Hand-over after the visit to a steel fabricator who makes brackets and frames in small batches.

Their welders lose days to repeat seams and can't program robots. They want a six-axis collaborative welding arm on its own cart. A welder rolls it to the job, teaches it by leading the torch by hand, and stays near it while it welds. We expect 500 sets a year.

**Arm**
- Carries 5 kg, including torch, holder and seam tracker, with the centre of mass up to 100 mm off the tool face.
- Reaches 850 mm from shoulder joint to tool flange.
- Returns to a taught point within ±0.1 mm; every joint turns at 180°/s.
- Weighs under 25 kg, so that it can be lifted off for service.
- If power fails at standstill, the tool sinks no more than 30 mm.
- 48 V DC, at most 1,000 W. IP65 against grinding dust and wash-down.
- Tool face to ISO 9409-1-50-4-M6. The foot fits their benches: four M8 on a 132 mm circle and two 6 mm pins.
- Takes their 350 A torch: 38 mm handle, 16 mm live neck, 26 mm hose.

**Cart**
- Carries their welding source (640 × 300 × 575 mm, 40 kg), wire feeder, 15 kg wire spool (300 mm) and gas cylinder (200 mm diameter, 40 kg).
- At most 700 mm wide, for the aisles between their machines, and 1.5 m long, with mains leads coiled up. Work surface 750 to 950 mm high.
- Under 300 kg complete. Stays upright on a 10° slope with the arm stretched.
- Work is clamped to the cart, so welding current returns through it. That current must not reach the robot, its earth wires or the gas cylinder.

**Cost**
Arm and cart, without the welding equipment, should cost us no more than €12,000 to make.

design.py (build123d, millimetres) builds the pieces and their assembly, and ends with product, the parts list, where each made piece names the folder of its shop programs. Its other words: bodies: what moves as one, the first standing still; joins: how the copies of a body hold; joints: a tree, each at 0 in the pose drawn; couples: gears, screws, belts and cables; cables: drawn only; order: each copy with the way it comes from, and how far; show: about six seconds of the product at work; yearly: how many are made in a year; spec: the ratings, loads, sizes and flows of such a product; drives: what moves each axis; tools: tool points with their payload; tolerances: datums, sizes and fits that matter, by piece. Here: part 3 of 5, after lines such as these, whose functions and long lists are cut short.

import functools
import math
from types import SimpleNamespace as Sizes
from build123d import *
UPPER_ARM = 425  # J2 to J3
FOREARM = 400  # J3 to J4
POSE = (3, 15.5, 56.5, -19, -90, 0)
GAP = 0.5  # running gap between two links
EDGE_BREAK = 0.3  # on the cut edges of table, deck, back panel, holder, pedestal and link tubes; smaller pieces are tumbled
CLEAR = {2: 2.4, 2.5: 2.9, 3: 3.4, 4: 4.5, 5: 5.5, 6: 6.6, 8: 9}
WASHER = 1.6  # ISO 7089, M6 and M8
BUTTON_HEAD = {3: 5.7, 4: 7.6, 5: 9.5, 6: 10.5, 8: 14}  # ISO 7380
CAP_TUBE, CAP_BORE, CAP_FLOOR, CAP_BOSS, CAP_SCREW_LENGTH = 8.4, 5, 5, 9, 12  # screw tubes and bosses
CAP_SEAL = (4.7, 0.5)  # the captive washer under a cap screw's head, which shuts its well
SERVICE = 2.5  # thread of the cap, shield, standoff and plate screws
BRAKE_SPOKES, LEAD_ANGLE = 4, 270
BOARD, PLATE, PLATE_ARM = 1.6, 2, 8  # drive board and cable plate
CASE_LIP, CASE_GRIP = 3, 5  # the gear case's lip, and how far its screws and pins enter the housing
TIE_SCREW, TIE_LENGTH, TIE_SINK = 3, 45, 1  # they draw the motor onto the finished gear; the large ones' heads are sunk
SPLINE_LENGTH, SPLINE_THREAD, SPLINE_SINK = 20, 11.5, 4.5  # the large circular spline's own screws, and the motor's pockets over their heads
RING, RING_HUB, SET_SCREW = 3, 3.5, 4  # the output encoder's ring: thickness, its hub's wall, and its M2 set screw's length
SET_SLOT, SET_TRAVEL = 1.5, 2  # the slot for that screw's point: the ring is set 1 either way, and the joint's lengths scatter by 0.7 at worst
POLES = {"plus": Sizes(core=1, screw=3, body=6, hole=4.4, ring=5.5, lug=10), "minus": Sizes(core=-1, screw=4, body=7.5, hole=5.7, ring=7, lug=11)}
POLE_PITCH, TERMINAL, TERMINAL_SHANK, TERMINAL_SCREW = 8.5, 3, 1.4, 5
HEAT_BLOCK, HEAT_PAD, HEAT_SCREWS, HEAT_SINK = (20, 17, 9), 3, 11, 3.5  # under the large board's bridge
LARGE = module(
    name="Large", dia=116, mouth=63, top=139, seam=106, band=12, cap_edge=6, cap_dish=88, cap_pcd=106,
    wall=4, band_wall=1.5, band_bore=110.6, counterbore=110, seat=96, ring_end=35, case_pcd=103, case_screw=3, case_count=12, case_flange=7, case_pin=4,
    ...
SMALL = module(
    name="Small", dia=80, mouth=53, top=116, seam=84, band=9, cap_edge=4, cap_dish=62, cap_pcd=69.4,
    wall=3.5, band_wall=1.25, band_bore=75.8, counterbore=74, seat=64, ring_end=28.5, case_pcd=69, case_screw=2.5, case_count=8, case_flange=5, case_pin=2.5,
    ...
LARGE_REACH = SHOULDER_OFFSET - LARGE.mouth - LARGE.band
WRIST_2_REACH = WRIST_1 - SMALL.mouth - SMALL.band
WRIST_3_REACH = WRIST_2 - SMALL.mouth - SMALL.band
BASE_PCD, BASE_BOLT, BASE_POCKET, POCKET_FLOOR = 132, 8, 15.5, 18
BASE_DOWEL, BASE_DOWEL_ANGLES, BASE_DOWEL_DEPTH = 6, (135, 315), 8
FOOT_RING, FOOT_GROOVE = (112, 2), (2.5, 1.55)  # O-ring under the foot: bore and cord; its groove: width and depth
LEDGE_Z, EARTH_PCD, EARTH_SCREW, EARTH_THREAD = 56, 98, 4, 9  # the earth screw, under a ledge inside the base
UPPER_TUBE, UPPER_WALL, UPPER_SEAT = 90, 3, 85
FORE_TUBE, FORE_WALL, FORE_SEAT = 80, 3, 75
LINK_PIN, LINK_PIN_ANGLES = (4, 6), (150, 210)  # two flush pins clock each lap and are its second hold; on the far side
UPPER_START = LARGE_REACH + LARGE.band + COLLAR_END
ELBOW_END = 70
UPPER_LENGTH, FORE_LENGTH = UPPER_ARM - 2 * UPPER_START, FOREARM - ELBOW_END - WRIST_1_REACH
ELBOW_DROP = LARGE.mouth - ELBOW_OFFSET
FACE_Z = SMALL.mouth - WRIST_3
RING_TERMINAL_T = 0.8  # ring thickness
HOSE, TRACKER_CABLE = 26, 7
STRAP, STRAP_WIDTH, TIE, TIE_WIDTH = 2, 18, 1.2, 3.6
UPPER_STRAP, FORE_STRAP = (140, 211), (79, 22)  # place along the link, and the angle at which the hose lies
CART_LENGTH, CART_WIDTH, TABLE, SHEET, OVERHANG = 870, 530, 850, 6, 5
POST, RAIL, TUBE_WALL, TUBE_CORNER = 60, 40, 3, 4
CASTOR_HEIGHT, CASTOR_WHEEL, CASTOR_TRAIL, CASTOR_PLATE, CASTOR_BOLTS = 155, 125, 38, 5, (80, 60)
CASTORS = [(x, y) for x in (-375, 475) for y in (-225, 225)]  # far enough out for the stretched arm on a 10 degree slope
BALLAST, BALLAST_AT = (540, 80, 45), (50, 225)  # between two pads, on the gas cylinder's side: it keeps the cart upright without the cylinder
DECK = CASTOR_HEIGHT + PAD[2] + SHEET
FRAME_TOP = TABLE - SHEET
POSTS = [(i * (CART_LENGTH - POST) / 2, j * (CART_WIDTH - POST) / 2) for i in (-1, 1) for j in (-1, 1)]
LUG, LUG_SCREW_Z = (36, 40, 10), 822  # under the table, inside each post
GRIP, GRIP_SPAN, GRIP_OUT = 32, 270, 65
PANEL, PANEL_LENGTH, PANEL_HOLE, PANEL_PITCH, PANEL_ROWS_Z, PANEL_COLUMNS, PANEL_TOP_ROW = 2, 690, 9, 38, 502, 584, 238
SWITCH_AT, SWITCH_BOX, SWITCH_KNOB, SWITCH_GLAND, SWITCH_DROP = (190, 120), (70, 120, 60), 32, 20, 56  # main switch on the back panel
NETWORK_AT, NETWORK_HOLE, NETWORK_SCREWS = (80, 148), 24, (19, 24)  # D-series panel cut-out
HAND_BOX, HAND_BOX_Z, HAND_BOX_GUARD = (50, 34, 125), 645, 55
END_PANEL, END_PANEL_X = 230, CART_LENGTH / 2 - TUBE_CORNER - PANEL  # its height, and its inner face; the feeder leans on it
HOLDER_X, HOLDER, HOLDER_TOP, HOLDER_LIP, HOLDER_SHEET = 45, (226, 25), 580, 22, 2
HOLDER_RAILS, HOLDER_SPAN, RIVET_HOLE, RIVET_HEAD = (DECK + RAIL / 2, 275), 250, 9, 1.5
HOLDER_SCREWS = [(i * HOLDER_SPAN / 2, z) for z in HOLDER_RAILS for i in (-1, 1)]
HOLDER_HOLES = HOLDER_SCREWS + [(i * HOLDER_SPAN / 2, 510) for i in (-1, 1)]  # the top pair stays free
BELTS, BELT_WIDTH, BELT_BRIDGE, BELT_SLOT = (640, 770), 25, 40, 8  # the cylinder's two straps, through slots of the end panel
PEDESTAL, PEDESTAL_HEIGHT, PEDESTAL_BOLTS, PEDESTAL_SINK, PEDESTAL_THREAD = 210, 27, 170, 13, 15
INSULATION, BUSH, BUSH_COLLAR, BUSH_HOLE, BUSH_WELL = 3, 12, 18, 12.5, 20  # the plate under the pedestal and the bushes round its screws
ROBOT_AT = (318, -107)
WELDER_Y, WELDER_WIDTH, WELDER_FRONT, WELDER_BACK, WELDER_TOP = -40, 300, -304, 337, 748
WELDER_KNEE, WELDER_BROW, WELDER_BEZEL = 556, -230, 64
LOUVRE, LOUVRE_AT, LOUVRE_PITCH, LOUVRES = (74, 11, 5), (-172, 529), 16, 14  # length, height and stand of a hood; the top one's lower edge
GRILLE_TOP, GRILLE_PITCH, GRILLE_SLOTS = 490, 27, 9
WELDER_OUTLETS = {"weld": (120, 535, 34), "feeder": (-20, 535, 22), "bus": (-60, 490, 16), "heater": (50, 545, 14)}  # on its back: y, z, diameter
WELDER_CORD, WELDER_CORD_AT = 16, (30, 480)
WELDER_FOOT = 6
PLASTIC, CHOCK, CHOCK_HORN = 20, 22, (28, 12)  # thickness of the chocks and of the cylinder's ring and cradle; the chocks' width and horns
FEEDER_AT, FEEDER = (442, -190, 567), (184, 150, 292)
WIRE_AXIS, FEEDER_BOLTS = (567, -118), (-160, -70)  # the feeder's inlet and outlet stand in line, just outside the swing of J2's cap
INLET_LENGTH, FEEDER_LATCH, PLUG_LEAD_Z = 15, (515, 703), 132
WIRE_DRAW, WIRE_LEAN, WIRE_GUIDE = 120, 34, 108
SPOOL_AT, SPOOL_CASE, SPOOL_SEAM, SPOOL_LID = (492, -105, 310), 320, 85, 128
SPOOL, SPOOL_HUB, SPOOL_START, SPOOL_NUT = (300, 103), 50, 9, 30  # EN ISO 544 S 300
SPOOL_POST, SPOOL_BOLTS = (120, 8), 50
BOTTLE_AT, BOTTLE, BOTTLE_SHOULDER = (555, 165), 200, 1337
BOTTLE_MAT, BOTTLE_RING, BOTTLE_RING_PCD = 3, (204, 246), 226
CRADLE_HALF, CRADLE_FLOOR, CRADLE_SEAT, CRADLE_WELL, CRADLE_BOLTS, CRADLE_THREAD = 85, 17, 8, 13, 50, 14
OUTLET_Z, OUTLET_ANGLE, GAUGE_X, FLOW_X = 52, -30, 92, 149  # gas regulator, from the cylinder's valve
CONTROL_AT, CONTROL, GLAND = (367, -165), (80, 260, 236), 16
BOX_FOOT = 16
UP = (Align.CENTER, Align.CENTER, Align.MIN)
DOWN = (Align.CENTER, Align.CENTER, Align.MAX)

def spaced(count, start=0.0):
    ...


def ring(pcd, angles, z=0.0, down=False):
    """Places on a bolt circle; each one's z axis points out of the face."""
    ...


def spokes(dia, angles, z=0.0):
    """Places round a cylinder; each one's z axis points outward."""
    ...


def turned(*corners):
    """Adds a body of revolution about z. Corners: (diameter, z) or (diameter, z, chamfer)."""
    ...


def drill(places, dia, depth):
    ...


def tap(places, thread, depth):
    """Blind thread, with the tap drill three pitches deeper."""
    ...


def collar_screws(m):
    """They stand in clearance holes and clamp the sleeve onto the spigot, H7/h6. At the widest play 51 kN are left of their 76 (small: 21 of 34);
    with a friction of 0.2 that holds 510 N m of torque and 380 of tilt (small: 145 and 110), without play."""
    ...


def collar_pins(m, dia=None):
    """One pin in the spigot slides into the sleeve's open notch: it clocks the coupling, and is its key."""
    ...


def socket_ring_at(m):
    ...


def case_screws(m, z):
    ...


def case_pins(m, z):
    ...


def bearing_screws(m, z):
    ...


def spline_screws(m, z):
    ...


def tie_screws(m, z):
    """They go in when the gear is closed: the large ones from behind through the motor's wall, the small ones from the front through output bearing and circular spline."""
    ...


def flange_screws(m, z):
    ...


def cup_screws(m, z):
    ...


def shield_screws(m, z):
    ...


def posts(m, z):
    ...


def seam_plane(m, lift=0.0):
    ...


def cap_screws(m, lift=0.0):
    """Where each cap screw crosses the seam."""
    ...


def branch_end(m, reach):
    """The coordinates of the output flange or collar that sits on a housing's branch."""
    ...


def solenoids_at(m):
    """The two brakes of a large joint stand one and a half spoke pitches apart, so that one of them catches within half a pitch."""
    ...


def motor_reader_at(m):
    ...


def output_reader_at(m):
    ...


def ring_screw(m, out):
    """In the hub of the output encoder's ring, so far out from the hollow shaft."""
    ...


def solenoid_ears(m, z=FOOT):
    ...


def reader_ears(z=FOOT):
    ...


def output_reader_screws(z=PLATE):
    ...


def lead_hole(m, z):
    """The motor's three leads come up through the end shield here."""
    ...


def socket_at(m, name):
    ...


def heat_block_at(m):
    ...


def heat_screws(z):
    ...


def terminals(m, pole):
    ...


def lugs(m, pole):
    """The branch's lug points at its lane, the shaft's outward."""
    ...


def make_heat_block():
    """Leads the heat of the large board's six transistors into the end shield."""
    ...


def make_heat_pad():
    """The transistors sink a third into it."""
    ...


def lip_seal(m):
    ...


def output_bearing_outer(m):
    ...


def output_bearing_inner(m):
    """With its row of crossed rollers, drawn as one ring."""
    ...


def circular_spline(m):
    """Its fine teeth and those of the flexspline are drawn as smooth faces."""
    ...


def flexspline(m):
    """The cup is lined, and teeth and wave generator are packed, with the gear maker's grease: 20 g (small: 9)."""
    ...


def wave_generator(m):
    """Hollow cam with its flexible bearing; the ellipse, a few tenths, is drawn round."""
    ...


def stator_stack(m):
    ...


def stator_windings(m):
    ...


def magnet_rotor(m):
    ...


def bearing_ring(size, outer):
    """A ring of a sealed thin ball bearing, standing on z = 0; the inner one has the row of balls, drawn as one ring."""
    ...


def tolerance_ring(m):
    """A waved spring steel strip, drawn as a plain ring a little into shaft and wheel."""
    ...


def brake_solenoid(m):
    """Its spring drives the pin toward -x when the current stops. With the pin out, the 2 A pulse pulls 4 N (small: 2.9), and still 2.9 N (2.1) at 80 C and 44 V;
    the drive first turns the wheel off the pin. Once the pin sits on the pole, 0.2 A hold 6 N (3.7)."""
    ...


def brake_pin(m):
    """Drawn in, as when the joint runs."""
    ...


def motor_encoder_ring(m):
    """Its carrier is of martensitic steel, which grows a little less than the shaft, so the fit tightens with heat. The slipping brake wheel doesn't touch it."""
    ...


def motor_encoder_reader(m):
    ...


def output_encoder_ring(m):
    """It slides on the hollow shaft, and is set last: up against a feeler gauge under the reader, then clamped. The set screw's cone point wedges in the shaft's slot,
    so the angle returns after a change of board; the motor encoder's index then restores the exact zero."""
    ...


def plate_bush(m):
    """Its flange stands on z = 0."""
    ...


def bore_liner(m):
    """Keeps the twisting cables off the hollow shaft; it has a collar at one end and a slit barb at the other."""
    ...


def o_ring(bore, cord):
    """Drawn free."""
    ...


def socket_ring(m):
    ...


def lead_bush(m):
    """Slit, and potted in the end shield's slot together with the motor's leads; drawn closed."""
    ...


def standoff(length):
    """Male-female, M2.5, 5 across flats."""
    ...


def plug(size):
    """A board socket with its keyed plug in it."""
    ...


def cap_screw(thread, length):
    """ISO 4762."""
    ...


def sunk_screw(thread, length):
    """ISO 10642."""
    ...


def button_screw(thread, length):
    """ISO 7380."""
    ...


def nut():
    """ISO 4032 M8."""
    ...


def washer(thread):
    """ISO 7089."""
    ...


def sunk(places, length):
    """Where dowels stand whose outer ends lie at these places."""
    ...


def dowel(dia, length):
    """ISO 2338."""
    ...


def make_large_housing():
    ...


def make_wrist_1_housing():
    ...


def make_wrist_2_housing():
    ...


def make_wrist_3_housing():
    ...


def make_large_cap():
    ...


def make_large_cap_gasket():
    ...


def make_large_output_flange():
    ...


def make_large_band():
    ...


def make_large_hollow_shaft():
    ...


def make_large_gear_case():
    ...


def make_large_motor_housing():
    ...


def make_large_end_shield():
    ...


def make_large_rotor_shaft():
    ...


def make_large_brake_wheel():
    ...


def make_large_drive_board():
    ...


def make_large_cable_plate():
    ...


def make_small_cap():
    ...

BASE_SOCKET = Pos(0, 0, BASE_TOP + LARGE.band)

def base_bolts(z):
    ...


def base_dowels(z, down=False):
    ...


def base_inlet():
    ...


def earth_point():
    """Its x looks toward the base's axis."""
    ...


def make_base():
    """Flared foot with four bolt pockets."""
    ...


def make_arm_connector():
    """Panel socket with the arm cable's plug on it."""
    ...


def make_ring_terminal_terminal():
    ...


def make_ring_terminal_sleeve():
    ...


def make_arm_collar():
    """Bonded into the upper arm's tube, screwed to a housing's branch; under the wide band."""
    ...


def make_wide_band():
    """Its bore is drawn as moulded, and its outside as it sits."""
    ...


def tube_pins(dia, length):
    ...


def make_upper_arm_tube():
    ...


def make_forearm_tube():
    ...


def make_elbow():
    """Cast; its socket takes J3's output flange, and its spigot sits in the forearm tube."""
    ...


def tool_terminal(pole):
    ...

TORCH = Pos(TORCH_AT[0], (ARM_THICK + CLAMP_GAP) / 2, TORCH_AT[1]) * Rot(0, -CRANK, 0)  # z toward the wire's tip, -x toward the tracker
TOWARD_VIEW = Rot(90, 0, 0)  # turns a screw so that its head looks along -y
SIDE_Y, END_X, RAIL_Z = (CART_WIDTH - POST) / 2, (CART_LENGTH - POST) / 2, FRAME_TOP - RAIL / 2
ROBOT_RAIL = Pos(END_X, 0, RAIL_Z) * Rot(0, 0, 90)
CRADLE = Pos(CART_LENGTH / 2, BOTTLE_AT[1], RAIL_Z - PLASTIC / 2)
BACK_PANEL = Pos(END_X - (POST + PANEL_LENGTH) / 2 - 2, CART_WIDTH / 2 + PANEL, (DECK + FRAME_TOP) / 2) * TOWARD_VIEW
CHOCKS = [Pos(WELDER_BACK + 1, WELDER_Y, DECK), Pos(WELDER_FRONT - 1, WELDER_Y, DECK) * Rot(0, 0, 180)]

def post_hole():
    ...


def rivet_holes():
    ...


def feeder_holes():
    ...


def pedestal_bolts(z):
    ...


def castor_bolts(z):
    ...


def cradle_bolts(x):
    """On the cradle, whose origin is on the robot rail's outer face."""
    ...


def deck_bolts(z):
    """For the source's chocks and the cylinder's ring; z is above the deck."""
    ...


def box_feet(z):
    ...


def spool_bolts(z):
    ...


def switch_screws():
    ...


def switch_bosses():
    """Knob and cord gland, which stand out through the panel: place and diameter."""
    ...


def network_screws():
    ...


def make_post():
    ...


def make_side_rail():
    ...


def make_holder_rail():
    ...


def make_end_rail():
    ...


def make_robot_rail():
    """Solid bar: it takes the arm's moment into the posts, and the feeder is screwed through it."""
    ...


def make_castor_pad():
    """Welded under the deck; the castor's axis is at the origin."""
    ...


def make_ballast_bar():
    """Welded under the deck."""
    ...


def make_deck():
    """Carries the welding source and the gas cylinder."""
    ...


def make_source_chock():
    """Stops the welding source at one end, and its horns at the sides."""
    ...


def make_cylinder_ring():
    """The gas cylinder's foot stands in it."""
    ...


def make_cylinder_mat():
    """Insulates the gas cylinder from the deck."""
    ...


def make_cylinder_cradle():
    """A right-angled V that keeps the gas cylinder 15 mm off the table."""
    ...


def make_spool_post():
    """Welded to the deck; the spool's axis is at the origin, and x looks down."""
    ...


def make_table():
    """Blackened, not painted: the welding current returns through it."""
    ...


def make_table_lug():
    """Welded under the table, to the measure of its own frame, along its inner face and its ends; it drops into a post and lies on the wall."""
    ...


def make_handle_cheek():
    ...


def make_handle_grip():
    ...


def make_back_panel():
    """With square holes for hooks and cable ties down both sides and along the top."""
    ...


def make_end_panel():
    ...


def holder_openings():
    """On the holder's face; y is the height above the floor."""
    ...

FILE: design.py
def make_pendant_holder():
    """Hat section; its lips lie on y = 0, and z is the height above the floor."""
    (width, depth), t, low = HOLDER, HOLDER_SHEET, DECK + 2
    openings = holder_openings()
    with BuildPart() as holder:
        with BuildSketch(Plane.XY.offset(low)):
            with BuildLine():
                x, lip = (width - t) / 2, width / 2 + HOLDER_LIP
                FilletPolyline((-lip, -t / 2), (-x, -t / 2), (-x, t / 2 - depth), (x, t / 2 - depth), (x, -t / 2), (lip, -t / 2), radius=1.5 * t)
            trace(line_width=t)
        extrude(amount=HOLDER_TOP - low)
        extrude(Plane.XZ.offset(depth - t) * openings, t, mode=Mode.SUBTRACT)
        # The brushed edges, between the sheet's two skins and its cut faces, are drawn as a chamfer
        bend_lines = holder.edges().filter_by(Axis.Z).filter_by(lambda e: e.length > HOLDER_TOP - low - 1 and abs(e.center().X) < lip - 1)
        chamfer([e for e in holder.edges() if e not in bend_lines and abs(e.length - t) > 0.01], EDGE_BREAK)
        drill([Pos(x, -t, z) * TOWARD_VIEW for x, z in HOLDER_HOLES], CLEAR[6], t)
    return holder.part


def make_pedestal():
    with BuildPart() as plate:
        Box(PEDESTAL, PEDESTAL, PEDESTAL_HEIGHT, align=UP)
        drill(pedestal_bolts(PEDESTAL_HEIGHT), BUSH_HOLE, PEDESTAL_HEIGHT)
        drill(pedestal_bolts(PEDESTAL_HEIGHT), BUSH_WELL, PEDESTAL_SINK)
        tap(base_bolts(PEDESTAL_HEIGHT), BASE_BOLT, 19)
        drill(base_dowels(PEDESTAL_HEIGHT), BASE_DOWEL, 9)
    return plate.part


def make_pedestal_plate():
    """Insulates the earthed robot from the table, which carries the welding current."""
    with BuildPart() as plate:
        with BuildSketch():
            RectangleRounded(PEDESTAL + 6, PEDESTAL + 6, 3)
        extrude(amount=INSULATION)
        drill(pedestal_bolts(INSULATION), BUSH_HOLE, INSULATION)
    return plate.part


# ---------------------------------------------------------------- bought units on the cart
def make_pedestal_bush():
    end = PEDESTAL_SINK - PEDESTAL_HEIGHT - 2
    with BuildPart() as bush:
        turned((8.4, end), (BUSH, end, 0.5), (BUSH, 0), (BUSH_COLLAR, 0), (BUSH_COLLAR, INSULATION), (8.4, INSULATION))
    return bush.part


def make_box_insulator():
    """Its stud, at z = 0, goes into the power box."""
    with BuildPart() as foot:
        turned((0, -8), (6, -8, 0.6), (6, 0), (20, 0, 1), (20, BOX_FOOT, 1), (6, BOX_FOOT), (6, BOX_FOOT - 8), (0, BOX_FOOT - 8))
    return foot.part


def spool_nozzle(out):
    """On the line by which the wire leaves a half-used spool."""
    return Rot(0, 0, 270 - WIRE_LEAN) * Pos(WIRE_DRAW, 0, WIRE_AXIS[0] - SPOOL_AT[0]) * Rot(90, 0, 0) * Pos(0, 0, out)


def make_spool_holder():
    """The back of the spool's case, with the braked hub."""
    end, room = SPOOL_START + SPOOL[1], SPOOL_CASE - 5
    with BuildPart() as holder:
        turned((0, 0), (SPOOL_CASE, 0, 10), (SPOOL_CASE, SPOOL_SEAM), (0, SPOOL_SEAM))
        with Locations(spool_nozzle(WIRE_GUIDE + 8)):
            Cylinder(8, 36, align=DOWN)
        with BuildSketch(Plane.XZ) as inside:
            Polygon((0, 2.5), (room / 2 - 8.5, 2.5), (room / 2, 11), (room / 2, SPOOL_SEAM), (0, SPOOL_SEAM), align=None)
        revolve(inside.sketch, Axis.Z, mode=Mode.SUBTRACT)
        turned((0, 0), (90, 0), (90, SPOOL_START), (SPOOL_HUB, SPOOL_START), (SPOOL_HUB, end + 0.4, 2), (SPOOL_NUT, end + 0.4), (SPOOL_NUT, SPOOL_LID - 5, 1), (0, SPOOL_LID - 5))
        drill([spool_nozzle(WIRE_GUIDE + 8)], 8.5, 8)  # takes the conduit's end
        drill([spool_nozzle(WIRE_GUIDE)], 6, 25)
        drill(spool_bolts(0), 8, SPOOL_START - 0.5)
    return holder.part


def make_spool_lid():
    """Its boss is the hub's nut."""
    end, room = SPOOL_START + SPOOL[1] + 0.4, SPOOL_CASE - 5
    with BuildPart() as lid:
        turned((0, SPOOL_LID), (0, SPOOL_LID - 3), (SPOOL_NUT, SPOOL_LID - 3), (SPOOL_NUT, end), (70, end), (70, SPOOL_LID - 2.5), (room, SPOOL_LID - 2.5, 14.5), (room, SPOOL_SEAM + 0.5),
               (SPOOL_CASE, SPOOL_SEAM + 0.5), (SPOOL_CASE, SPOOL_LID, 16))
    return lid.part


def make_wire_spool():
    """Full; it turns as the feeder draws the wire."""
    (dia, width), bore, start = SPOOL, SPOOL_HUB + 0.5, SPOOL_START + 0.2
    end = start + width
    with BuildPart() as spool:
        turned((bore, start, 1), (dia, start), (dia, start + 6), (dia - 20, start + 6), (dia - 20, end - 6), (dia, end - 6), (dia, end), (bore, end, 1))
    return spool.part


def make_rivet_nut():
    """M6, flat head; drawn before it is set."""
    with BuildPart() as insert:
        turned((7.2, RIVET_HEAD), (13, RIVET_HEAD), (13, 0), (8.9, 0), (8.9, -14, 0.4), (6, -14), (6, -7.5), (7.2, -7.5))
    return insert.part


def make_cylinder_strap():
    """Draws the gas cylinder into its cradle."""
    r, back, half = BOTTLE / 2, END_PANEL_X - BOTTLE_AT[0], BELT_BRIDGE / 2
    touch = math.atan2(half, back) - math.acos(r / math.hypot(half, back))
    with BuildSketch() as held:
        Circle(r)
        Polygon((back, half), (back, -half), (r * math.cos(touch), -r * math.sin(touch)), (r * math.cos(touch), r * math.sin(touch)), align=None)
    loop = offset(held.sketch, STRAP) - held.sketch
    with BuildPart() as strap:
        extrude(loop, BELT_WIDTH / 2, both=True)
        with Locations((r + 1, 0, 0)):
            Box(9, 30, BELT_WIDTH + 8, align=(Align.MIN, Align.CENTER, Align.CENTER))  # buckle
    return strap.part


def make_castor_fork():
    """With its plate and brake pedal; it swivels and rolls, but is drawn locked."""
    axle = CASTOR_WHEEL / 2 - CASTOR_HEIGHT
    with BuildPart() as fork:
        with BuildSketch():
            RectangleRounded(100, 85, 8)
        extrude(amount=-CASTOR_PLATE)
        Cylinder(28, 20, align=DOWN)
        with BuildSketch(Plane.XZ):
            Polygon((26, -18), (-45, -18), (-CASTOR_TRAIL - 14, axle - 12), (-CASTOR_TRAIL + 12, axle - 12), align=None)
        extrude(amount=22, both=True)
        with Locations((0, 0, -24)):
            Box(200, 38, 100, align=DOWN, mode=Mode.SUBTRACT)
        with Locations((-CASTOR_TRAIL, 0, axle)):
            Cylinder(5, 46, rotation=(90, 0, 0))
        with Locations((-78, 0, -21)):
            Box(70, 30, 3)
        drill(castor_bolts(-CASTOR_PLATE), CLEAR[8], CASTOR_PLATE)
    return fork.part


def make_castor_wheel():
    with BuildPart() as wheel:
        turned((10, -18.5), (30, -18.5), (34, -8), (96, -8), (100, -18.5), (CASTOR_WHEEL, -18.5, 5), (CASTOR_WHEEL, 18.5, 5), (100, 18.5), (96, 8), (34, 8), (30, 18.5), (10, 18.5))
    return wheel.part


def welder_side(inset=0.0, low=DECK + WELDER_FOOT):
    with BuildSketch(Plane.XZ) as side:
        Polygon((WELDER_FRONT + inset, low), (WELDER_BACK, low), (WELDER_BACK, WELDER_TOP - 0.7 * inset), (WELDER_BROW + 0.62 * inset, WELDER_TOP - 0.7 * inset),
                (WELDER_FRONT + inset, WELDER_KNEE), align=None)
    return side.sketch


def welder_rim():
    """The strip along the welding source's brow and top that its trims cover."""
    outer, inner = welder_side(0, WELDER_KNEE - 40), welder_side(WELDER_BEZEL)
    return outer - inner

def louvre_hood():
    """Stands on z = 0, and is open along y = 0."""
    length, height, stand = LOUVRE
    with BuildPart() as hood:
        for lift, size in ((0, (length, height)), (stand, (length - 2 * stand, 1.5))):
            with BuildSketch(Plane.XY.offset(lift)):
                Rectangle(*size, align=(Align.CENTER, Align.MIN))
        loft(ruled=True)
    return hood.part


def on_sides(spots, out=0.0):
    """Places (x, z) on both sides of the welding source; each one's z axis points outward, and its y up."""
    return [Pos(x, side * (WELDER_WIDTH / 2 + out), z) * Rot(0, 0, 90 + 90 * side) * TOWARD_VIEW for side in (-1, 1) for x, z in spots]


def trim_screws(out):
    return on_sides([(x, WELDER_TOP - 37) for x in (-125, 84, 324)], out)


def make_welding_source():
    """Its lower half is."""
    half, lean = WELDER_WIDTH / 2, math.degrees(math.atan2(WELDER_BROW - WELDER_FRONT, WELDER_TOP - WELDER_KNEE))
    side, rim, hood = welder_side(), welder_rim(), louvre_hood()
    louvres, slots = on_sides([(LOUVRE_AT[0], LOUVRE_AT[1] - LOUVRE_PITCH * k) for k in range(LOUVRES)]), [GRILLE_TOP - GRILLE_PITCH * k for k in range(GRILLE_SLOTS)]
    with BuildPart() as case:
        extrude(side, half, both=True)
        for y in (half, 25 - half):
            extrude(Pos(0, y, 0) * rim, 25, dir=(0, -1, 0), mode=Mode.SUBTRACT)
        with Locations(*louvres):
            add(hood)
            Box(LOUVRE[0] - 4, 3, 8, align=(Align.CENTER, Align.MAX, Align.CENTER), mode=Mode.SUBTRACT)
        with Locations(*[Pos(WELDER_FRONT, 0, z) for z in slots]):
            Box(16, WELDER_WIDTH, 9, mode=Mode.SUBTRACT)  # front grille
        with Locations(*on_sides([(WELDER_FRONT + WELDER_BEZEL / 2 - 2, z) for z in slots])):
            Box(WELDER_BEZEL - 4, 9, 8, mode=Mode.SUBTRACT)  # it runs round the bezel's corners
        with Locations(*on_sides([(WELDER_FRONT + WELDER_BEZEL - 0.75, DECK)])):
            Box(1.5, WELDER_KNEE - DECK, 3, align=(Align.CENTER, Align.MIN, Align.CENTER), mode=Mode.SUBTRACT)  # seam of bezel and side panel
        with Locations(Pos((WELDER_FRONT + WELDER_BROW) / 2, 0, (WELDER_KNEE + WELDER_TOP) / 2) * Rot(0, lean - 90, 0)):
            Box(170, 236, 8, mode=Mode.SUBTRACT)  # control panel
            with Locations((35, 0, -4)), GridLocations(0, 82, 1, 3):
                Box(20, 60, 3, mode=Mode.SUBTRACT)  # displays
            with Locations(*[(-6, y, -4) for y in (-100, -70, -40, 40, 70, 100)]):
                Box(14, 20, 2)  # keys
            with Locations((-30, 0, -4)):
                Cylinder(14, 14, align=UP)  # knob
        with Locations((WELDER_FRONT, -70, 225), (WELDER_FRONT, 70, 225)):
            Cylinder(17, 40, rotation=(0, 90, 0))  # welding sockets
        for y, z, dia in WELDER_OUTLETS.values():
            with Locations((WELDER_BACK, y, z)):
                Cylinder(dia / 2, 40, rotation=(0, 90, 0))  # its own sockets
        with Locations(*on_sides([(x, z) for x in (WELDER_FRONT + WELDER_BEZEL + 17, WELDER_BACK - 14) for z in (530, 380, 230)])):  # screws of the side panels
            Cone(4.75, 3.5, 2.5, align=UP)
            with Locations((0, 0, 2.5)), PolarLocations(0, 2, 0, 180):
                Box(4.5, 1, 3, mode=Mode.SUBTRACT)
    return case.part


def make_source_foot():
    with BuildPart() as foot:
        Cylinder(20, WELDER_FOOT, align=UP)
    return foot.part


def make_source_trims():
    half, rim = WELDER_WIDTH / 2, welder_rim()
    with BuildPart() as trims:
        for way in (-1, 1):
            extrude(Pos(0, way * (half - 25), 0) * rim, 28, dir=(0, way, 0))
        outer = trims.edges().filter_by(lambda e: abs(abs(e.center().Y) - half - 3) < 0.01)
        chamfer(outer.group_by(Axis.Z)[-1] + outer.filter_by(lambda e: WELDER_FRONT + 1 < e.center().X < WELDER_BROW and e.center().Z > WELDER_KNEE), 20)
        drill(trim_screws(3), BUTTON_HEAD[5] + 1.5, 1)
        drill(trim_screws(3), 5, 12)
    return trims.part


def make_source_cord_gland():
    """Grips the welding source's mains cord."""
    with BuildPart() as gland:
        turned((WELDER_CORD, 0), (30, 0), (30, 24), (22, 30), (WELDER_CORD, 30))
    return gland.part


def make_lifting_eye():
    with BuildPart() as eye:
        Cylinder(10, 7, align=UP)
        with Locations((0, 0, 23)):
            Torus(15, 4, rotation=(90, 0, 0))
    return eye.part


def feeder_threads():
    return [Pos(CART_LENGTH / 2 - FEEDER_AT[0], y - FEEDER_AT[1], RAIL_Z - FEEDER_AT[2]) * Rot(0, -90, 0) for y in FEEDER_BOLTS]


def feeder_outlet():
    return Pos(WIRE_AXIS[0] - FEEDER_AT[0], WIRE_AXIS[1] - FEEDER_AT[1], FEEDER[2])


def make_wire_feeder():
    stand = FEEDER_AT[0] - CART_LENGTH / 2
    with BuildPart() as feeder:
        Box(*FEEDER, align=(Align.MIN, Align.MIN, Align.MIN))
        fillet(feeder.edges().filter_by(Axis.Z), 3)
        with Locations((0, FEEDER[1] / 2, 125)):
            Box(2, FEEDER[1], 1.5, mode=Mode.SUBTRACT)  # seam of the door
        with Locations((FEEDER_LATCH[0] - FEEDER_AT[0], 0, FEEDER_LATCH[1] - FEEDER_AT[2])):  # the door's latch
            Box(22, 6, 32)
            Box(12, 3, 20, align=(Align.CENTER, Align.MAX, Align.CENTER), mode=Mode.SUBTRACT)
        with Locations(*feeder_threads(), Pos(-stand - TUBE_CORNER, FEEDER[1] / 2, 30) * Rot(0, -90, 0)):
            Cylinder(10, stand + TUBE_CORNER + 2, align=DOWN)  # pads
        drill(feeder_threads(), 8, 14)
        drill([feeder_outlet()], 34, 12)
    return feeder.part


def make_wire_inlet():
    with BuildPart() as inlet:
        turned((8, -INLET_LENGTH), (16, -INLET_LENGTH, 1), (16, -12), (24, -12, 1), (24, 0), (8, 0))
    return inlet.part


def plug_lead():
    """Where the torch's control lead leaves the connector."""
    return spokes(52, [-90], PLUG_LEAD_Z)[0]


def make_hose_plug():
    """The torch hose's Euro connector and kink guard; its union nut is drawn as a male thread."""
    ribs = [c for z in range(178, 232, 6) for c in ((43, z), (43, z + 3), (37, z + 3), (37, z + 6))]
    with BuildPart() as connector:
        turned((0, -10), (34, -10, 1), (34, 0), (40, 0), (40, 6), (52, 6, 2), (52, 30, 2), (46, 30), (46, 150), (48, 150), (48, 178), *ribs, (HOSE + 4, 232), (HOSE + 4, 178), (0, 178))
        drill(ring(55, spaced(12), 30), 6, 24)  # the nut's flutes
        with Locations(plug_lead()):
            Cylinder(5, 8, align=DOWN)
    return connector.part


def make_gas_cylinder():
    r, height = BOTTLE / 2, BOTTLE_SHOULDER - DECK - BOTTLE_MAT
    with BuildPart() as bottle:
        with BuildSketch(Plane.XZ):
            with BuildLine():
                Polyline((r, height - 125), (r, 8), (r - 8, 0), (0, 0), (0, height + 8), (40, height + 8), (44, height - 20))
                TangentArc((r, height - 125), (44, height - 20), tangent=(0, 1))
            make_face()
        revolve(axis=Axis.Z)
    return bottle.part


def valve_outlet():
    return spokes(55, [0], OUTLET_Z)


def make_cylinder_valve():
    with BuildPart() as valve:
        turned((0, 0), (78, 0, 2), (78, 20, 2), (56, 20), (54, 62, 4), (20, 62), (20, 70), (46, 70), (46, 96), (51, 96), (51, 103, 2), (12, 103), (12, 109, 1.5), (0, 109))
        with Locations((0, 0, 10)):
            Box(104, 14, 16)  # ears of the neck ring
        drill([Pos(x, -7, 10) * TOWARD_VIEW for x in (-45, 45)], 7, 14)
        drill(valve_outlet(), 12, 16)
    return valve.part


def make_regulator():
    """With its gauge stem and flow meter; x runs from the valve."""
    with BuildPart() as regulator:
        with Locations((14, 0, 0)):
            Cylinder(6, FLOW_X - 14, rotation=(0, 90, 0), align=UP)
        with Locations((GAUGE_X, 0, 0)):
            Cylinder(27, 44, rotation=(90, 0, 0))
            fillet(regulator.edges().filter_by(GeomType.CIRCLE).group_by(SortBy.RADIUS)[-1], 7)
            Cylinder(6, 33, align=UP)
        with BuildSketch(Plane.YZ.offset(34), Plane.YZ.offset(FLOW_X - 18)):  # union nuts
            RegularPolygon(8.5, 6, major_radius=False)
        extrude(amount=10)
        with BuildSketch(Plane(Pos(FLOW_X, 0, -30))):  # the hose's nut
            RegularPolygon(9.5, 6, major_radius=False)
        extrude(amount=8)
        with Locations((FLOW_X, 0, -32)):
            Cylinder(8, 10, align=UP)
            with Locations((0, 0, 10)):
                Cylinder(12, 44, align=UP)
    return regulator.part


def make_pressure_gauge():
    with BuildPart() as gauge:
        turned((0, -14), (58, -14, 2), (58, 14, 2), (44, 14), (42, 12), (0, 12))
    return gauge.part


def make_flow_tube():
    with BuildPart() as tube:
        turned((0, 0), (17, 0), (15, 85, 3), (0, 85))
    return tube.part


def box_glands():
    """Where each lead leaves the power box."""
    (width, length, height), back = CONTROL, Rot(-90, 0, 0)
    return {"arm": Pos(width / 2, 35, height), "bus": Pos(width / 2, 95, height), "tracker": Pos(width / 2, length, 205) * back,
            "network": Pos(width / 2, length, 155) * back, "mains": Pos(width / 2, length, 105) * back, "stop": Pos(width / 2, length, 55) * back}


def make_power_box():
    with BuildPart() as box:
        Box(*CONTROL, align=(Align.MIN, Align.MIN, Align.MIN))
        fillet(box.edges().filter_by(Axis.Z), 6)
        drill(box_glands().values(), GLAND, 9)
        drill(box_feet(0), 6, 10)
    return box.part


def make_cable_gland():
    """M16, for cables of 4.5 to 10."""
    with BuildPart() as gland:
        turned((10, -8), (GLAND, -8), (GLAND, 0), (15.2, 0), (15.2, 5.5), (21.2, 5.5), (21.2, 19), (15.2, 25), (10, 25))
        with BuildSketch():
            RegularPolygon(9.5, 6, major_radius=False)
            Circle(5, mode=Mode.SUBTRACT)
        extrude(amount=3.5)
    return gland.part


def make_mains_plug():
    """CEE 7/7; the cord leaves it at z = 0."""
    with BuildPart() as earthed:
        turned((0, 0), (11, 0), (14, -24), (22, -24), (39.5, -40.5), (39.5, -44.5), (36.8, -44.5), (36.8, -62), (0, -62))
        with Locations(*ring(19, spaced(2), -62)):
            Cylinder(2.4, 19, align=DOWN)
    return earthed.part


def make_source_plug():
    """IEC 60309, 32 A; the cord leaves it at z = 0."""
    with BuildPart() as earthed:
        turned((0, 0), (36, 0, 3), (40, -28), (70, -60), (70, -115, 2), (63, -115), (63, -160), (58, -160), (58, -118), (0, -118))
        with Locations(*ring(30, spaced(5), -118)):
            Cylinder(3, 38, align=DOWN)
    return earthed.part


def make_stop_box():
    """Hand box."""
    depth, height = HAND_BOX[1:]
    with BuildPart() as box:
        Box(*HAND_BOX, align=(Align.CENTER, Align.MIN, Align.MIN))
        fillet(box.edges().filter_by(Axis.Y), 10)
        with Locations((0, depth, height - 27)):
            Cylinder(16, 18, rotation=(-90, 0, 0), align=UP)
        with Locations(*[(0, depth, 18 + 22 * k) for k in range(3)]):
            Cylinder(8, 3, rotation=(-90, 0, 0), align=UP)
        with Locations((0, depth / 2, 0)):
            Cone(4.5, 8, HAND_BOX_GUARD, align=DOWN)  # kink guard
    return box.part


def switch_outlet():
    """The end of the gland by which the switched cord leaves."""
    return Pos(0, -SWITCH_BOX[1] / 2 - SWITCH_GLAND, SWITCH_BOX[2] / 2) * TOWARD_VIEW


def make_main_switch():
    """Its case stands on z = 0, inside the back panel."""
    (knob, _), (inlet, _) = switch_bosses()
    with BuildPart() as switch:
        Box(*SWITCH_BOX, align=UP)
        fillet(switch.edges().filter_by(Axis.Z), 6)
        with Locations(knob):
            Cylinder(SWITCH_KNOB / 2, 8, align=DOWN)
            Box(8, SWITCH_KNOB - 3, 24, align=DOWN)
        with Locations(inlet, switch_outlet()):
            Cylinder(SWITCH_GLAND / 2, SWITCH_GLAND, align=DOWN)
        drill(switch_screws(), 5, 10)
    return switch.part


def make_network_socket():
    """Its flange stands on z = 0, inside the back panel; the tablet or pendant is plugged in from outside."""
    with BuildPart() as socket:
        with BuildSketch():
            RectangleRounded(26, 31, 3.5)
        extrude(amount=5)
        turned((0, -2.7), (NETWORK_HOLE - 0.4, -2.7, 0.4), (NETWORK_HOLE - 0.4, 32, 1), (0, 32))
        Box(11.9, 6.9, 26, mode=Mode.SUBTRACT)  # RJ45, IEC 60603-7
        drill(network_screws(), 3, 5)
    return socket.part


def magnet_square(size, thick):
    """Welder's magnet with faces at about 50, 90 and 130 degrees, standing on z = 0: two pole plates, riveted over a smaller core."""
    corners = ((0.12, 0), (1, 0), (1, 0.16), (0.9, 0.26), (1, 0.38), (0.52, 1), (0.36, 1), (0.3, 0.93), (0.2, 1), (0, 1), (0, 0.12))
    rivets, plate = ((0.14, 0.12), (0.92, 0.08), (0.88, 0.4), (0.45, 0.91), (0.12, 0.91)), 2
    with BuildSketch() as outline:
        Polygon(*[(x * size, z * size) for x, z in corners], align=None)
    rim = outline.sketch - offset(outline.sketch, -plate, kind=Kind.INTERSECTION)
    with BuildPart() as square:
        extrude(Plane.XZ * outline.sketch, thick / 2, both=True)
        extrude(Plane.XZ * rim, thick / 2 - plate, both=True, mode=Mode.SUBTRACT)
        for dia, spots in ((0.2, [(0.47, 0.44)]), (0.08, [(0.17, 0.74), (0.76, 0.14)])):
            drill([Pos(x * size, -thick / 2, z * size) * TOWARD_VIEW for x, z in spots], dia * size, thick)
        with Locations(*[Pos(x * size, 0, z * size) * TOWARD_VIEW for x, z in rivets]):
            Cylinder(0.035 * size, thick + 2)
    return square.part


def make_small_magnet():
    return magnet_square(72, 14)


def make_large_magnet():
    return magnet_square(100, 16)


def make_test_plate():
    with BuildPart() as plate:
        Box(130, 110, 22, align=(Align.MIN, Align.MIN, Align.MIN))
    return plate.part


def make_return_clamp():
    """Its jaws bite the table's edge at x = 0."""
    with BuildPart() as clamp:
        with BuildSketch(Plane.XZ):
            Polygon((14, 0), (-3, 0), (-3, -SHEET), (4, -SHEET), (4, -SHEET - 5), (-30, -22), (-62, -44), (-112, -52), (-112, -44), (-72, -34), (-48, -12), (-66, -2),
                    (-130, -4), (-130, 7), (-66, 10), (-30, 3), (8, 7), align=None)
        extrude(amount=9, both=True)
        with Locations((-38, 0, -11), (-85, 0, -42)):  # pivot and cable stud
            Cylinder(4, 24, rotation=(90, 0, 0))
        with BuildSketch(Plane.YZ.offset(-68)):  # grip sleeve
            with Locations((0, 3)):
                RectangleRounded(22, 18, 4)
        extrude(amount=-66)
    return clamp.part


# ================================================================ where everything stands
BASE = Pos(*ROBOT_AT, TABLE + INSULATION + PEDESTAL_HEIGHT)
LINKS = ("base", "shoulder", "upper arm", "forearm", "wrist 1", "wrist 2", "tool")


def chain():
    """The six modules: the coordinates and the link of each one's housing (case) and of its output."""
    q = POSE
    branch = branch_end(LARGE, LARGE_REACH)
    out1 = BASE * BASE_SOCKET
    case1 = out1 * Rot(0, 0, 90 + q[0])
    out2 = case1 * branch
    case2 = out2 * Rot(0, 0, 180 - q[1])
    case3 = case2 * Pos(UPPER_ARM, 0, 0) * Rot(0, 0, 180)
    out3 = case3 * Rot(0, 0, 180 - q[2])
    case4 = out3 * Pos(FOREARM, 0, ELBOW_DROP) * Rot(0, 180, 0) * Pos(0, 0, -SMALL.mouth)
    out4 = case4 * Rot(0, 0, q[3])
    case5 = out4 * branch_end(SMALL, WRIST_2_REACH).inverse()
    out5 = case5 * Rot(0, 0, q[4])
    case6 = out5 * branch_end(SMALL, WRIST_3_REACH).inverse()
    out6 = case6 * Rot(0, 0, q[5])
    rows = [(LARGE, case1, out1, "Large housing-1", 1), (LARGE, case2, out2, "Large housing-2", -1), (LARGE, case3, out3, "Large housing-3", -1),
            (SMALL, case4, out4, "Wrist 1 housing-1", 1), (SMALL, case5, out5, "Wrist 2 housing-1", 1), (SMALL, case6, out6, "Wrist 3 housing-1", 1)]
    return [Sizes(index=k, name=f"J{k + 1}", m=m, case=case, out=out, housing=shell, sense=sense, case_link=LINKS[k + (k < 2)], out_link=LINKS[k + (k >= 2)])
            for k, (m, case, out, shell, sense) in enumerate(rows)]


JOINTS = J1, J2, J3, J4, J5, J6 = chain()
COLLARS = [j.case * branch_end(LARGE, LARGE_REACH) for j in (J2, J3)]
UPPER_AXIS = J2.case * Pos(0, 0, LARGE.mouth) * Rot(0, 90, 0)
FORE_AXIS = J3.out * Pos(0, 0, ELBOW_DROP) * Rot(0, 90, 0)
LINK_PINS = [axis * Pos(0, 0, start) * p for axis, start, dia, length in ((UPPER_AXIS, UPPER_START, UPPER_TUBE, UPPER_LENGTH), (FORE_AXIS, ELBOW_END, FORE_TUBE, FORE_LENGTH))
             for p in tube_pins(dia - 0.1, length)]
STRAPS = [axis * Pos(0, 0, along) * Rot(0, 0, angle) for axis, (along, angle) in ((UPPER_AXIS, UPPER_STRAP), (FORE_AXIS, FORE_STRAP))]
TOOL = J6.out * Pos(0, 0, FACE_Z) * Rot(180, 0, 0)
GUN = TOOL * TORCH
TIES = [GUN * Pos(-270, -44, -340) * Rot(0, 0, 217) * Rot(0, 65, 180), J2.case * Pos(348, 115, LARGE.mouth - 65) * Rot(0, 0, 215) * Rot(0, 57, 90)]
POST_PLACES = [Pos(x, y, (DECK + FRAME_TOP) / 2) * Rot(0, 0, 180 * (y > 0)) * Rot(0, -90, 0) for x, y in POSTS]
HOLDER_AT = Pos(HOLDER_X, -CART_WIDTH / 2 - RIVET_HEAD, 0)
POWER_BOX = Pos(*CONTROL_AT, DECK + BOX_FOOT)
SPOOL_AXIS, WIRE_INLET = Pos(*SPOOL_AT) * Rot(0, 90, 0), Pos(*WIRE_AXIS, FEEDER_AT[2])
SOURCE_GLAND = Pos(0, WELDER_Y, 0) * Pos(WELDER_BACK, *WELDER_CORD_AT) * Rot(0, 90, 0)
MAINS_PLUG, SOURCE_PLUG = Pos(330, 330, 19.75) * Rot(0, -90, 0), Pos(760, -95, 35) * Rot(-90, 0, 0)  # on the floor
VALVE = Pos(*BOTTLE_AT, BOTTLE_SHOULDER + 8) * Rot(0, 0, OUTLET_ANGLE)
REGULATOR = VALVE * Pos(0, 0, OUTLET_Z)
HOSE_PLUG = Pos(*FEEDER_AT) * feeder_outlet()
MAIN_SWITCH, NETWORK_SOCKET = BACK_PANEL * Pos(*SWITCH_AT, PANEL), BACK_PANEL * Pos(*NETWORK_AT, PANEL)
STOP_BOX, RETURN_CLAMP = Pos(-END_X, CART_WIDTH / 2, HAND_BOX_Z), Pos(-CART_LENGTH / 2 - OVERHANG, SIDE_Y, TABLE)
TEST_PLATE = Pos(70, -90, TABLE)


def pole_parts(name, nuts, eyes):
    return {f"{name} terminal": nuts, f"{name} lug": eyes, f"{name} screw": [p * Pos(0, 0, RING_TERMINAL_T) for p in eyes]}


TOOL_POLES = {part: places for name, pole in POLES.items() for part, places in pole_parts(name, [tool_terminal(pole)], [tool_terminal(pole) * Pos(0, 0, TERMINAL)]).items()}


@functools.cache
def fittings(size):
    """A module's pieces: what each turns with, and its places there."""
    m, here = {"Large": LARGE, "Small": SMALL}[size], [Pos()]
    front, rear, inner = [Pos(0, 0, m.front_z)], [Pos(0, 0, m.shield_z)], [Pos(0, 0, m.rotor_end - m.inner[2])]
    bearing_seat = m.bearing_z + GAP + m.gear_screw + 0.2
    case = {
        "cap": here, "cap gasket": [seam_plane(m).location], "cap seal": cap_screws(m, CAP_FLOOR), "cap screw": cap_screws(m, CAP_FLOOR + CAP_SEAL[1]), "lip seal": here,
        "output bearing outer ring": here, "gear case": here, "case screw": case_screws(m, m.case_z), "circular spline": here,
        "case pin": sunk(case_pins(m, m.seat_z - CASE_GRIP), 2 * CASE_GRIP), "bearing screw": bearing_screws(m, bearing_seat),
        "tie screw": tie_screws(m, m.deck_z - TIE_SINK if m is LARGE else bearing_seat), "motor housing": here, "stator stack": here, "stator windings": here,
        "front bearing outer ring": front, "rear bearing outer ring": rear, "end shield": here, "shield screw": shield_screws(m, m.deck_z),
        "lead bush": [lead_hole(m, m.deck_z)], "brake solenoid": solenoids_at(m), "motor encoder reader": [motor_reader_at(m)],
        "ear screw": [s * p for s in solenoids_at(m) for p in solenoid_ears(m)] + [motor_reader_at(m) * p for p in reader_ears()],
        "standoff": posts(m, m.deck_z) + posts(m, m.board_z + BOARD), "drive board": [Pos(0, 0, m.board_z)],
        "bus socket": [socket_at(m, "bus in"), socket_at(m, "bus out")],
        "encoder socket": [socket_at(m, "motor encoder"), socket_at(m, "output encoder")], "motor socket": [socket_at(m, "motor")], "brake socket": [socket_at(m, name) for name in ("brake", "brake 2") if name in m.sockets],
        "cable plate": [Pos(0, 0, m.plate_z)], "plate bush": [Pos(0, 0, m.plate_z + PLATE)], "plate screw": posts(m, m.plate_z + PLATE),
        "output encoder reader": [output_reader_at(m)], "reader screw": [output_reader_at(m) * p for p in output_reader_screws()]}
    for name, pole in POLES.items():
        case |= pole_parts(name, terminals(m, pole), lugs(m, pole))
    if m is LARGE:
        block = heat_block_at(m)
        case["spline screw"] = spline_screws(m, m.motor_z)
        case |= {"heat block": [block], "heat screw": [block * p for p in heat_screws(HEAT_BLOCK[2] - HEAT_SINK)], "heat pad": [block * Pos(0, 0, HEAT_BLOCK[2])]}
    rotor = {
        "rotor shaft": here, "magnet rotor": here, "wave generator": here, "front bearing inner ring": front, "rear bearing inner ring": rear,
        "shaft bearing outer ring": inner, "tolerance ring": here, "brake wheel": [Pos(0, 0, m.wheel_z) * Rot(0, 0, m.brakes[0] + 90 / BRAKE_SPOKES * (len(m.brakes) - 1))], "motor encoder ring": here}
    out = {
        "output flange": here, "band": here, "socket ring": [socket_ring_at(m)], "collar screw": collar_screws(m),
        "collar pin": sunk(collar_pins(m), m.pin_length), "flange screw": flange_screws(m, -m.flange_floor),
        "dowel": [Pos(m.flange_pcd / 2, 0, m.bearing_z - 5)], "output bearing inner ring": here, "flexspline": here, "cup screw": cup_screws(m, m.bearing_end + m.boss_height)}
    # The hollow shaft is bonded into the flange at any angle; it is drawn with the set screw facing the key's lane across the board
    keyed, bite = Rot(0, 0, m.key_angle), (SET_SLOT - 0.5) / 2 + SET_SLOT ** 2 / (4 * m.inner[0])
    shaft = {"hollow shaft": [keyed], "bore liner": here, "shaft bearing inner ring": inner, "output encoder ring": [keyed], "ring screw": [keyed * ring_screw(m, SET_SCREW - bite)[0]]}
    sides = {"case": case, "rotor": rotor, "out": out, "shaft": shaft, "pin": {"brake pin": solenoids_at(m)}}
    return {part: (side, places) for side, parts in sides.items() for part, places in parts.items()}


# The same piece in both module sizes
SHARED = ("cap screw", "cap seal", "shield screw", "ear screw", "plate screw", "reader screw", "ring screw", "output encoder reader", "bus socket", "encoder socket", "brake socket", *TOOL_POLES)


def fitted(part, shape, size=None):
    """The copies of a piece in the three modules of one size, or in all six."""
    rows = [(j, *fittings(j.m.name)[part]) for j in JOINTS if size in (None, j.m)]
    return [(j.out if side == "out" else j.case) * place * shape for j, side, places in rows for place in places]


def put(shape, places, frame=Pos()):
    return [frame * place * shape for place in places]


def on_boards(part, shape):
    """The copies of a piece on the six drive boards and the tool board."""
    return fitted(part, shape) + put(shape, TOOL_POLES[part], J6.out)


if __name__ == "__main__":
    L, S, PLUS, MINUS = LARGE, SMALL, POLES["plus"], POLES["minus"]
    assembly = Compound(children=[
        Pos(0, 0, DECK - SHEET) * make_deck(),  # Deck-1
        Pos(*BALLAST_AT, DECK - SHEET) * make_ballast_bar(),  # Ballast bar-1
        *put(make_castor_pad(), [Pos(x, y, CASTOR_HEIGHT) * Rot(0, 0, 180 * (x > 0)) for x, y in CASTORS]),  # Castor pad
        *put(make_castor_fork(), [Pos(x, y, CASTOR_HEIGHT) for x, y in CASTORS]),  # Castor fork
        *put(make_castor_wheel(), [Pos(x - CASTOR_TRAIL, y, CASTOR_WHEEL / 2) * TOWARD_VIEW for x, y in CASTORS]),  # Castor wheel
        *put(cap_screw(8, 16), [Pos(x, y, CASTOR_HEIGHT) * p for x, y in CASTORS for p in castor_bolts(-CASTOR_PLATE)]),  # Castor screw
        *put(make_post(), POST_PLACES),  # Post
        *put(make_holder_rail(), [Pos(0, -SIDE_Y, z) for z in HOLDER_RAILS]),  # Holder rail
        *put(make_side_rail(), [Pos(0, -SIDE_Y, RAIL_Z), Pos(0, SIDE_Y, RAIL_Z), Pos(0, SIDE_Y, DECK + RAIL / 2)]),  # Side rail
        Pos(-END_X, 0, RAIL_Z) * Rot(0, 0, 90) * make_end_rail(),  # End rail-1
        ROBOT_RAIL * make_robot_rail(),  # Robot rail-1
        *put(make_handle_cheek(), [Pos(-CART_LENGTH / 2, y, RAIL_Z) * TOWARD_VIEW for y in (SHEET - GRIP_SPAN / 2, GRIP_SPAN / 2)]),  # Handle cheek
        Pos(-CART_LENGTH / 2 - GRIP_OUT, 0, RAIL_Z) * TOWARD_VIEW * make_handle_grip(),  # Handle grip-1
        BACK_PANEL * make_back_panel(),  # Back panel-1
        MAIN_SWITCH * make_main_switch(),  # Main switch-1
        *put(button_screw(5, 10), switch_screws(), BACK_PANEL * Pos(*SWITCH_AT)),  # Switch screw
        NETWORK_SOCKET * make_network_socket(),  # Network socket-1
        *put(button_screw(3, 6), network_screws(), BACK_PANEL * Pos(*NETWORK_AT)),  # Network screw
        Pos(END_PANEL_X, 0, FRAME_TOP - RAIL) * Rot(0, 0, 90) * TOWARD_VIEW * make_end_panel(),  # End panel-1
        *put(make_rivet_nut(), [Pos(0, -SIDE_Y, z) * p for z in HOLDER_RAILS for p in rivet_holes()]),  # Rivet nut
        HOLDER_AT * make_pendant_holder(),  # Pendant holder-1
        *put(button_screw(6, 20), [Pos(x, -HOLDER_SHEET, z) * TOWARD_VIEW for x, z in HOLDER_SCREWS], HOLDER_AT),  # Holder screw
        Pos(0, 0, FRAME_TOP) * make_table(),  # Table-1
        *put(make_table_lug(), [Pos(x, y, FRAME_TOP) * Rot(0, 0, 180 * (y > 0)) * Pos(0, TUBE_WALL + LUG[2] - POST / 2, 0) * TOWARD_VIEW for x, y in POSTS]),  # Table lug
        *put(button_screw(8, 12), [p * post_hole() for p in POST_PLACES]),  # Table screw
        Pos(0, WELDER_Y, 0) * make_welding_source(),  # Welding source-1
        Pos(0, WELDER_Y, 0) * make_source_trims(),  # Source trims-1
        *put(button_screw(5, 10), trim_screws(2), Pos(0, WELDER_Y, 0)),  # Trim screw
        SOURCE_GLAND * make_source_cord_gland(),  # Source cord gland-1
        *put(make_lifting_eye(), [Pos(-192, -50, WELDER_TOP), Pos(305, -130, WELDER_TOP)]),  # Lifting eye
        *put(make_source_foot(), [Pos(x, WELDER_Y + y, DECK) for x in (WELDER_FRONT + 50, WELDER_BACK - 50) for y in (-115, 115)]),  # Source foot
        *put(make_source_chock(), CHOCKS),  # Source chock
        *put(washer(6), deck_bolts(PLASTIC)),  # Deck washer
        *put(cap_screw(6, 30), deck_bolts(PLASTIC + WASHER)),  # Deck screw
        POWER_BOX * make_power_box(),  # Power box-1
        *put(make_box_insulator(), box_feet(0), POWER_BOX),  # Box insulator
        *put(cap_screw(6, 12), box_feet(-BOX_FOOT - SHEET), POWER_BOX),  # Box screw
        *put(make_cable_gland(), box_glands().values(), POWER_BOX),  # Cable gland
        MAINS_PLUG * make_mains_plug(),  # Mains plug-1
        SOURCE_PLUG * make_source_plug(),  # Source plug-1
        STOP_BOX * make_stop_box(),  # Stop box-1
        Pos(*FEEDER_AT) * make_wire_feeder(),  # Wire feeder-1
        WIRE_INLET * make_wire_inlet(),  # Wire inlet-1
        SPOOL_AXIS * Pos(0, 0, -SPOOL_POST[1]) * make_spool_post(),  # Spool post-1
        SPOOL_AXIS * make_spool_holder(),  # Spool holder-1
        *put(sunk_screw(8, 16), spool_bolts(-SPOOL_POST[1]), SPOOL_AXIS),  # Spool screw
        SPOOL_AXIS * make_wire_spool(),  # Wire spool-1
        SPOOL_AXIS * make_spool_lid(),  # Spool lid-1
        *put(cap_screw(8, 70), feeder_holes(), ROBOT_RAIL),  # Feeder screw
        HOSE_PLUG * make_hose_plug(),  # Hose plug-1
        Pos(*BOTTLE_AT, DECK) * make_cylinder_ring(),  # Cylinder ring-1
        Pos(*BOTTLE_AT, DECK) * make_cylinder_mat(),  # Cylinder mat-1
        CRADLE * make_cylinder_cradle(),  # Cylinder cradle-1
        *put(washer(6), cradle_bolts(CRADLE_SEAT), CRADLE),  # Cradle washer
        *put(cap_screw(6, 20), cradle_bolts(CRADLE_SEAT + WASHER), CRADLE),  # Cradle screw
        Pos(*BOTTLE_AT, DECK + BOTTLE_MAT) * make_gas_cylinder(),  # Gas cylinder-1

        *put(make_cylinder_strap(), [Pos(*BOTTLE_AT, z) for z in BELTS]),  # Cylinder strap
        VALVE * make_cylinder_valve(),  # Cylinder valve-1
        REGULATOR * make_regulator(),  # Regulator-1
        REGULATOR * Pos(GAUGE_X, 0, 62) * TOWARD_VIEW * make_pressure_gauge(),  # Pressure gauge-1
        REGULATOR * Pos(FLOW_X, 0, 22) * make_flow_tube(),  # Flow tube-1
        RETURN_CLAMP * make_return_clamp(),  # Return clamp-1
        Pos(-242, -20, TABLE) * make_small_magnet(),  # Small magnet-1
        *put(make_large_magnet(), [Pos(-137, -20, TABLE), Pos(-137, 15, TABLE)]),  # Large magnet
        TEST_PLATE * make_test_plate(),  # Test plate-1
        Pos(*ROBOT_AT, TABLE) * make_pedestal_plate(),  # Pedestal plate-1
        Pos(*ROBOT_AT, TABLE + INSULATION) * make_pedestal(),  # Pedestal-1
        *put(make_pedestal_bush(), pedestal_bolts(-PEDESTAL_SINK), BASE),  # Pedestal bush
        *put(washer(8), pedestal_bolts(INSULATION - PEDESTAL_SINK), BASE),  # Pedestal washer
        *put(cap_screw(8, 40), pedestal_bolts(INSULATION + WASHER - PEDESTAL_SINK), BASE),  # Pedestal screw
        *put(nut(), [p * Rot(180, 0, 0) for p in pedestal_bolts(FRAME_TOP)[:2]], Pos(*ROBOT_AT)),  # Pedestal nut

        BASE * make_base(),  # Base-1
        BASE * Pos(0, 0, FOOT_GROOVE[1] / 2) * o_ring(*FOOT_RING),  # Foot ring-1
        *put(dowel(BASE_DOWEL, 16), base_dowels(-8.5), BASE),  # Base dowel
        *put(cap_screw(BASE_BOLT, 35), base_bolts(POCKET_FLOOR), BASE),  # Base screw
        BASE * base_inlet() * make_arm_connector(),  # Arm connector-1
        BASE * earth_point() * make_ring_terminal_terminal(),  # Earth terminal-1
        BASE * earth_point() * make_ring_terminal_sleeve(),  # Earth terminal sleeve-1
        BASE * earth_point() * Pos(0, 0, RING_TERMINAL_T) * cap_screw(EARTH_SCREW, 8),  # Earth screw-1
        *put(make_large_housing(), [J1.case, J2.case, J3.case]),  # Large housing
        *put(make_arm_collar(), COLLARS),  # Arm collar
        *put(button_screw(L.collar_screw, L.collar_length), [c * p for c in COLLARS for p in collar_screws(L)]),  # Arm collar screw
        *put(dowel(L.collar_pin, L.pin_length), sunk([c * p for c in COLLARS for p in collar_pins(L)], L.pin_length)),  # Arm collar pin
        *put(socket_ring(L), [c * socket_ring_at(L) for c in COLLARS]),  # Collar ring
        *put(make_wide_band(), COLLARS),  # Wide band
        UPPER_AXIS * Pos(0, 0, UPPER_START) * make_upper_arm_tube(),  # Upper arm tube-1
        J3.out * make_elbow(),  # Elbow-1
        FORE_AXIS * Pos(0, 0, ELBOW_END) * make_forearm_tube(),  # Forearm tube-1
        *put(dowel(*LINK_PIN), sunk(LINK_PINS, LINK_PIN[1])),  # Link pin
        J4.case * make_wrist_1_housing(),  # Wrist 1 housing-1
        J5.case * make_wrist_2_housing(),  # Wrist 2 housing-1
        J6.case * make_wrist_3_housing(),  # Wrist 3 housing-1

        *fitted("cap", make_large_cap(), L),  # Large cap
        *fitted("cap gasket", make_large_cap_gasket(), L),  # Large cap gasket
        *fitted("band", make_large_band(), L),  # Large band
        *fitted("output flange", make_large_output_flange(), L),  # Large output flange
        *fitted("hollow shaft", make_large_hollow_shaft(), L),  # Large hollow shaft
        *fitted("gear case", make_large_gear_case(), L),  # Large gear case
        *fitted("motor housing", make_large_motor_housing(), L),  # Large motor housing
        *fitted("end shield", make_large_end_shield(), L),  # Large end shield
        *fitted("rotor shaft", make_large_rotor_shaft(), L),  # Large rotor shaft
        *fitted("brake wheel", make_large_brake_wheel(), L),  # Large brake wheel
        *fitted("drive board", make_large_drive_board(), L),  # Large drive board
        *fitted("cable plate", make_large_cable_plate(), L),  # Large cable plate
        *fitted("socket ring", socket_ring(L), L),  # Large socket ring
        *fitted("lip seal", lip_seal(L), L),  # Large lip seal
        *fitted("output bearing outer ring", output_bearing_outer(L), L),  # Large output bearing outer ring
        *fitted("output bearing inner ring", output_bearing_inner(L), L),  # Large output bearing inner ring
        *fitted("circular spline", circular_spline(L), L),  # Large circular spline
        *fitted("flexspline", flexspline(L), L),  # Large flexspline
        *fitted("wave generator", wave_generator(L), L),  # Large wave generator
        *fitted("stator stack", stator_stack(L), L),  # Large stator stack
        *fitted("stator windings", stator_windings(L), L),  # Large stator windings
        *fitted("magnet rotor", magnet_rotor(L), L),  # Large magnet rotor
        *fitted("front bearing outer ring", bearing_ring(L.front, True), L),  # Large front bearing outer ring
        *fitted("front bearing inner ring", bearing_ring(L.front, False), L),  # Large front bearing inner ring
        *fitted("rear bearing outer ring", bearing_ring(L.rear, True), L),  # Large rear bearing outer ring
        *fitted("rear bearing inner ring", bearing_ring(L.rear, False), L),  # Large rear bearing inner ring
        *fitted("shaft bearing outer ring", bearing_ring(L.inner, True), L),  # Large shaft bearing outer ring
        *fitted("shaft bearing inner ring", bearing_ring(L.inner, False), L),  # Large shaft bearing inner ring
        *fitted("tolerance ring", tolerance_ring(L), L),  # Large tolerance ring
        *fitted("brake solenoid", brake_solenoid(L), L),  # Large brake solenoid
        *fitted("brake pin", brake_pin(L), L),  # Large brake pin
        *fitted("motor encoder ring", motor_encoder_ring(L), L),  # Large motor encoder ring
        *fitted("motor encoder reader", motor_encoder_reader(L), L),  # Large motor encoder reader
        *fitted("output encoder ring", output_encoder_ring(L), L),  # Large output encoder ring
        *fitted("plate bush", plate_bush(L), L),  # Large plate bush
        *fitted("motor socket", plug(L.motor_plug), L),  # Large motor socket
        *fitted("bore liner", bore_liner(L), L),  # Large bore liner
        *fitted("lead bush", lead_bush(L), L),  # Large lead bush
        *fitted("standoff", standoff(L.post), L),  # Large standoff
        *fitted("dowel", dowel(L.dowel, 10), L),  # Large dowel
        *fitted("collar screw", button_screw(L.collar_screw, L.collar_length), L),  # Large collar screw
        *fitted("flange screw", cap_screw(L.flange_screw, L.flange_length), L),  # Large flange screw
        *fitted("cup screw", cap_screw(L.cup_screw, L.cup_length), L),  # Large cup screw
        *fitted("tie screw", cap_screw(TIE_SCREW, TIE_LENGTH), L),  # Large tie screw
        *fitted("spline screw", cap_screw(L.gear_screw, SPLINE_LENGTH), L),  # Large spline screw
        *fitted("bearing screw", cap_screw(L.gear_screw, L.bearing_length), L),  # Large bearing screw
        *fitted("case screw", cap_screw(L.case_screw, L.case_length), L),  # Large case screw
        *fitted("case pin", dowel(L.case_pin, 2 * CASE_GRIP), L),  # Large case pin
        *fitted("collar pin", dowel(L.collar_pin, L.pin_length), L),  # Large collar pin
        *fitted("heat block", make_heat_block(), L),  # Large heat block
        *fitted("heat pad", make_heat_pad(), L),  # Large heat pad
        *fitted("heat screw", cap_screw(SERVICE, 10), L),  # Large heat screw

        *fitted("cap", make_small_cap(), S),  # Small cap
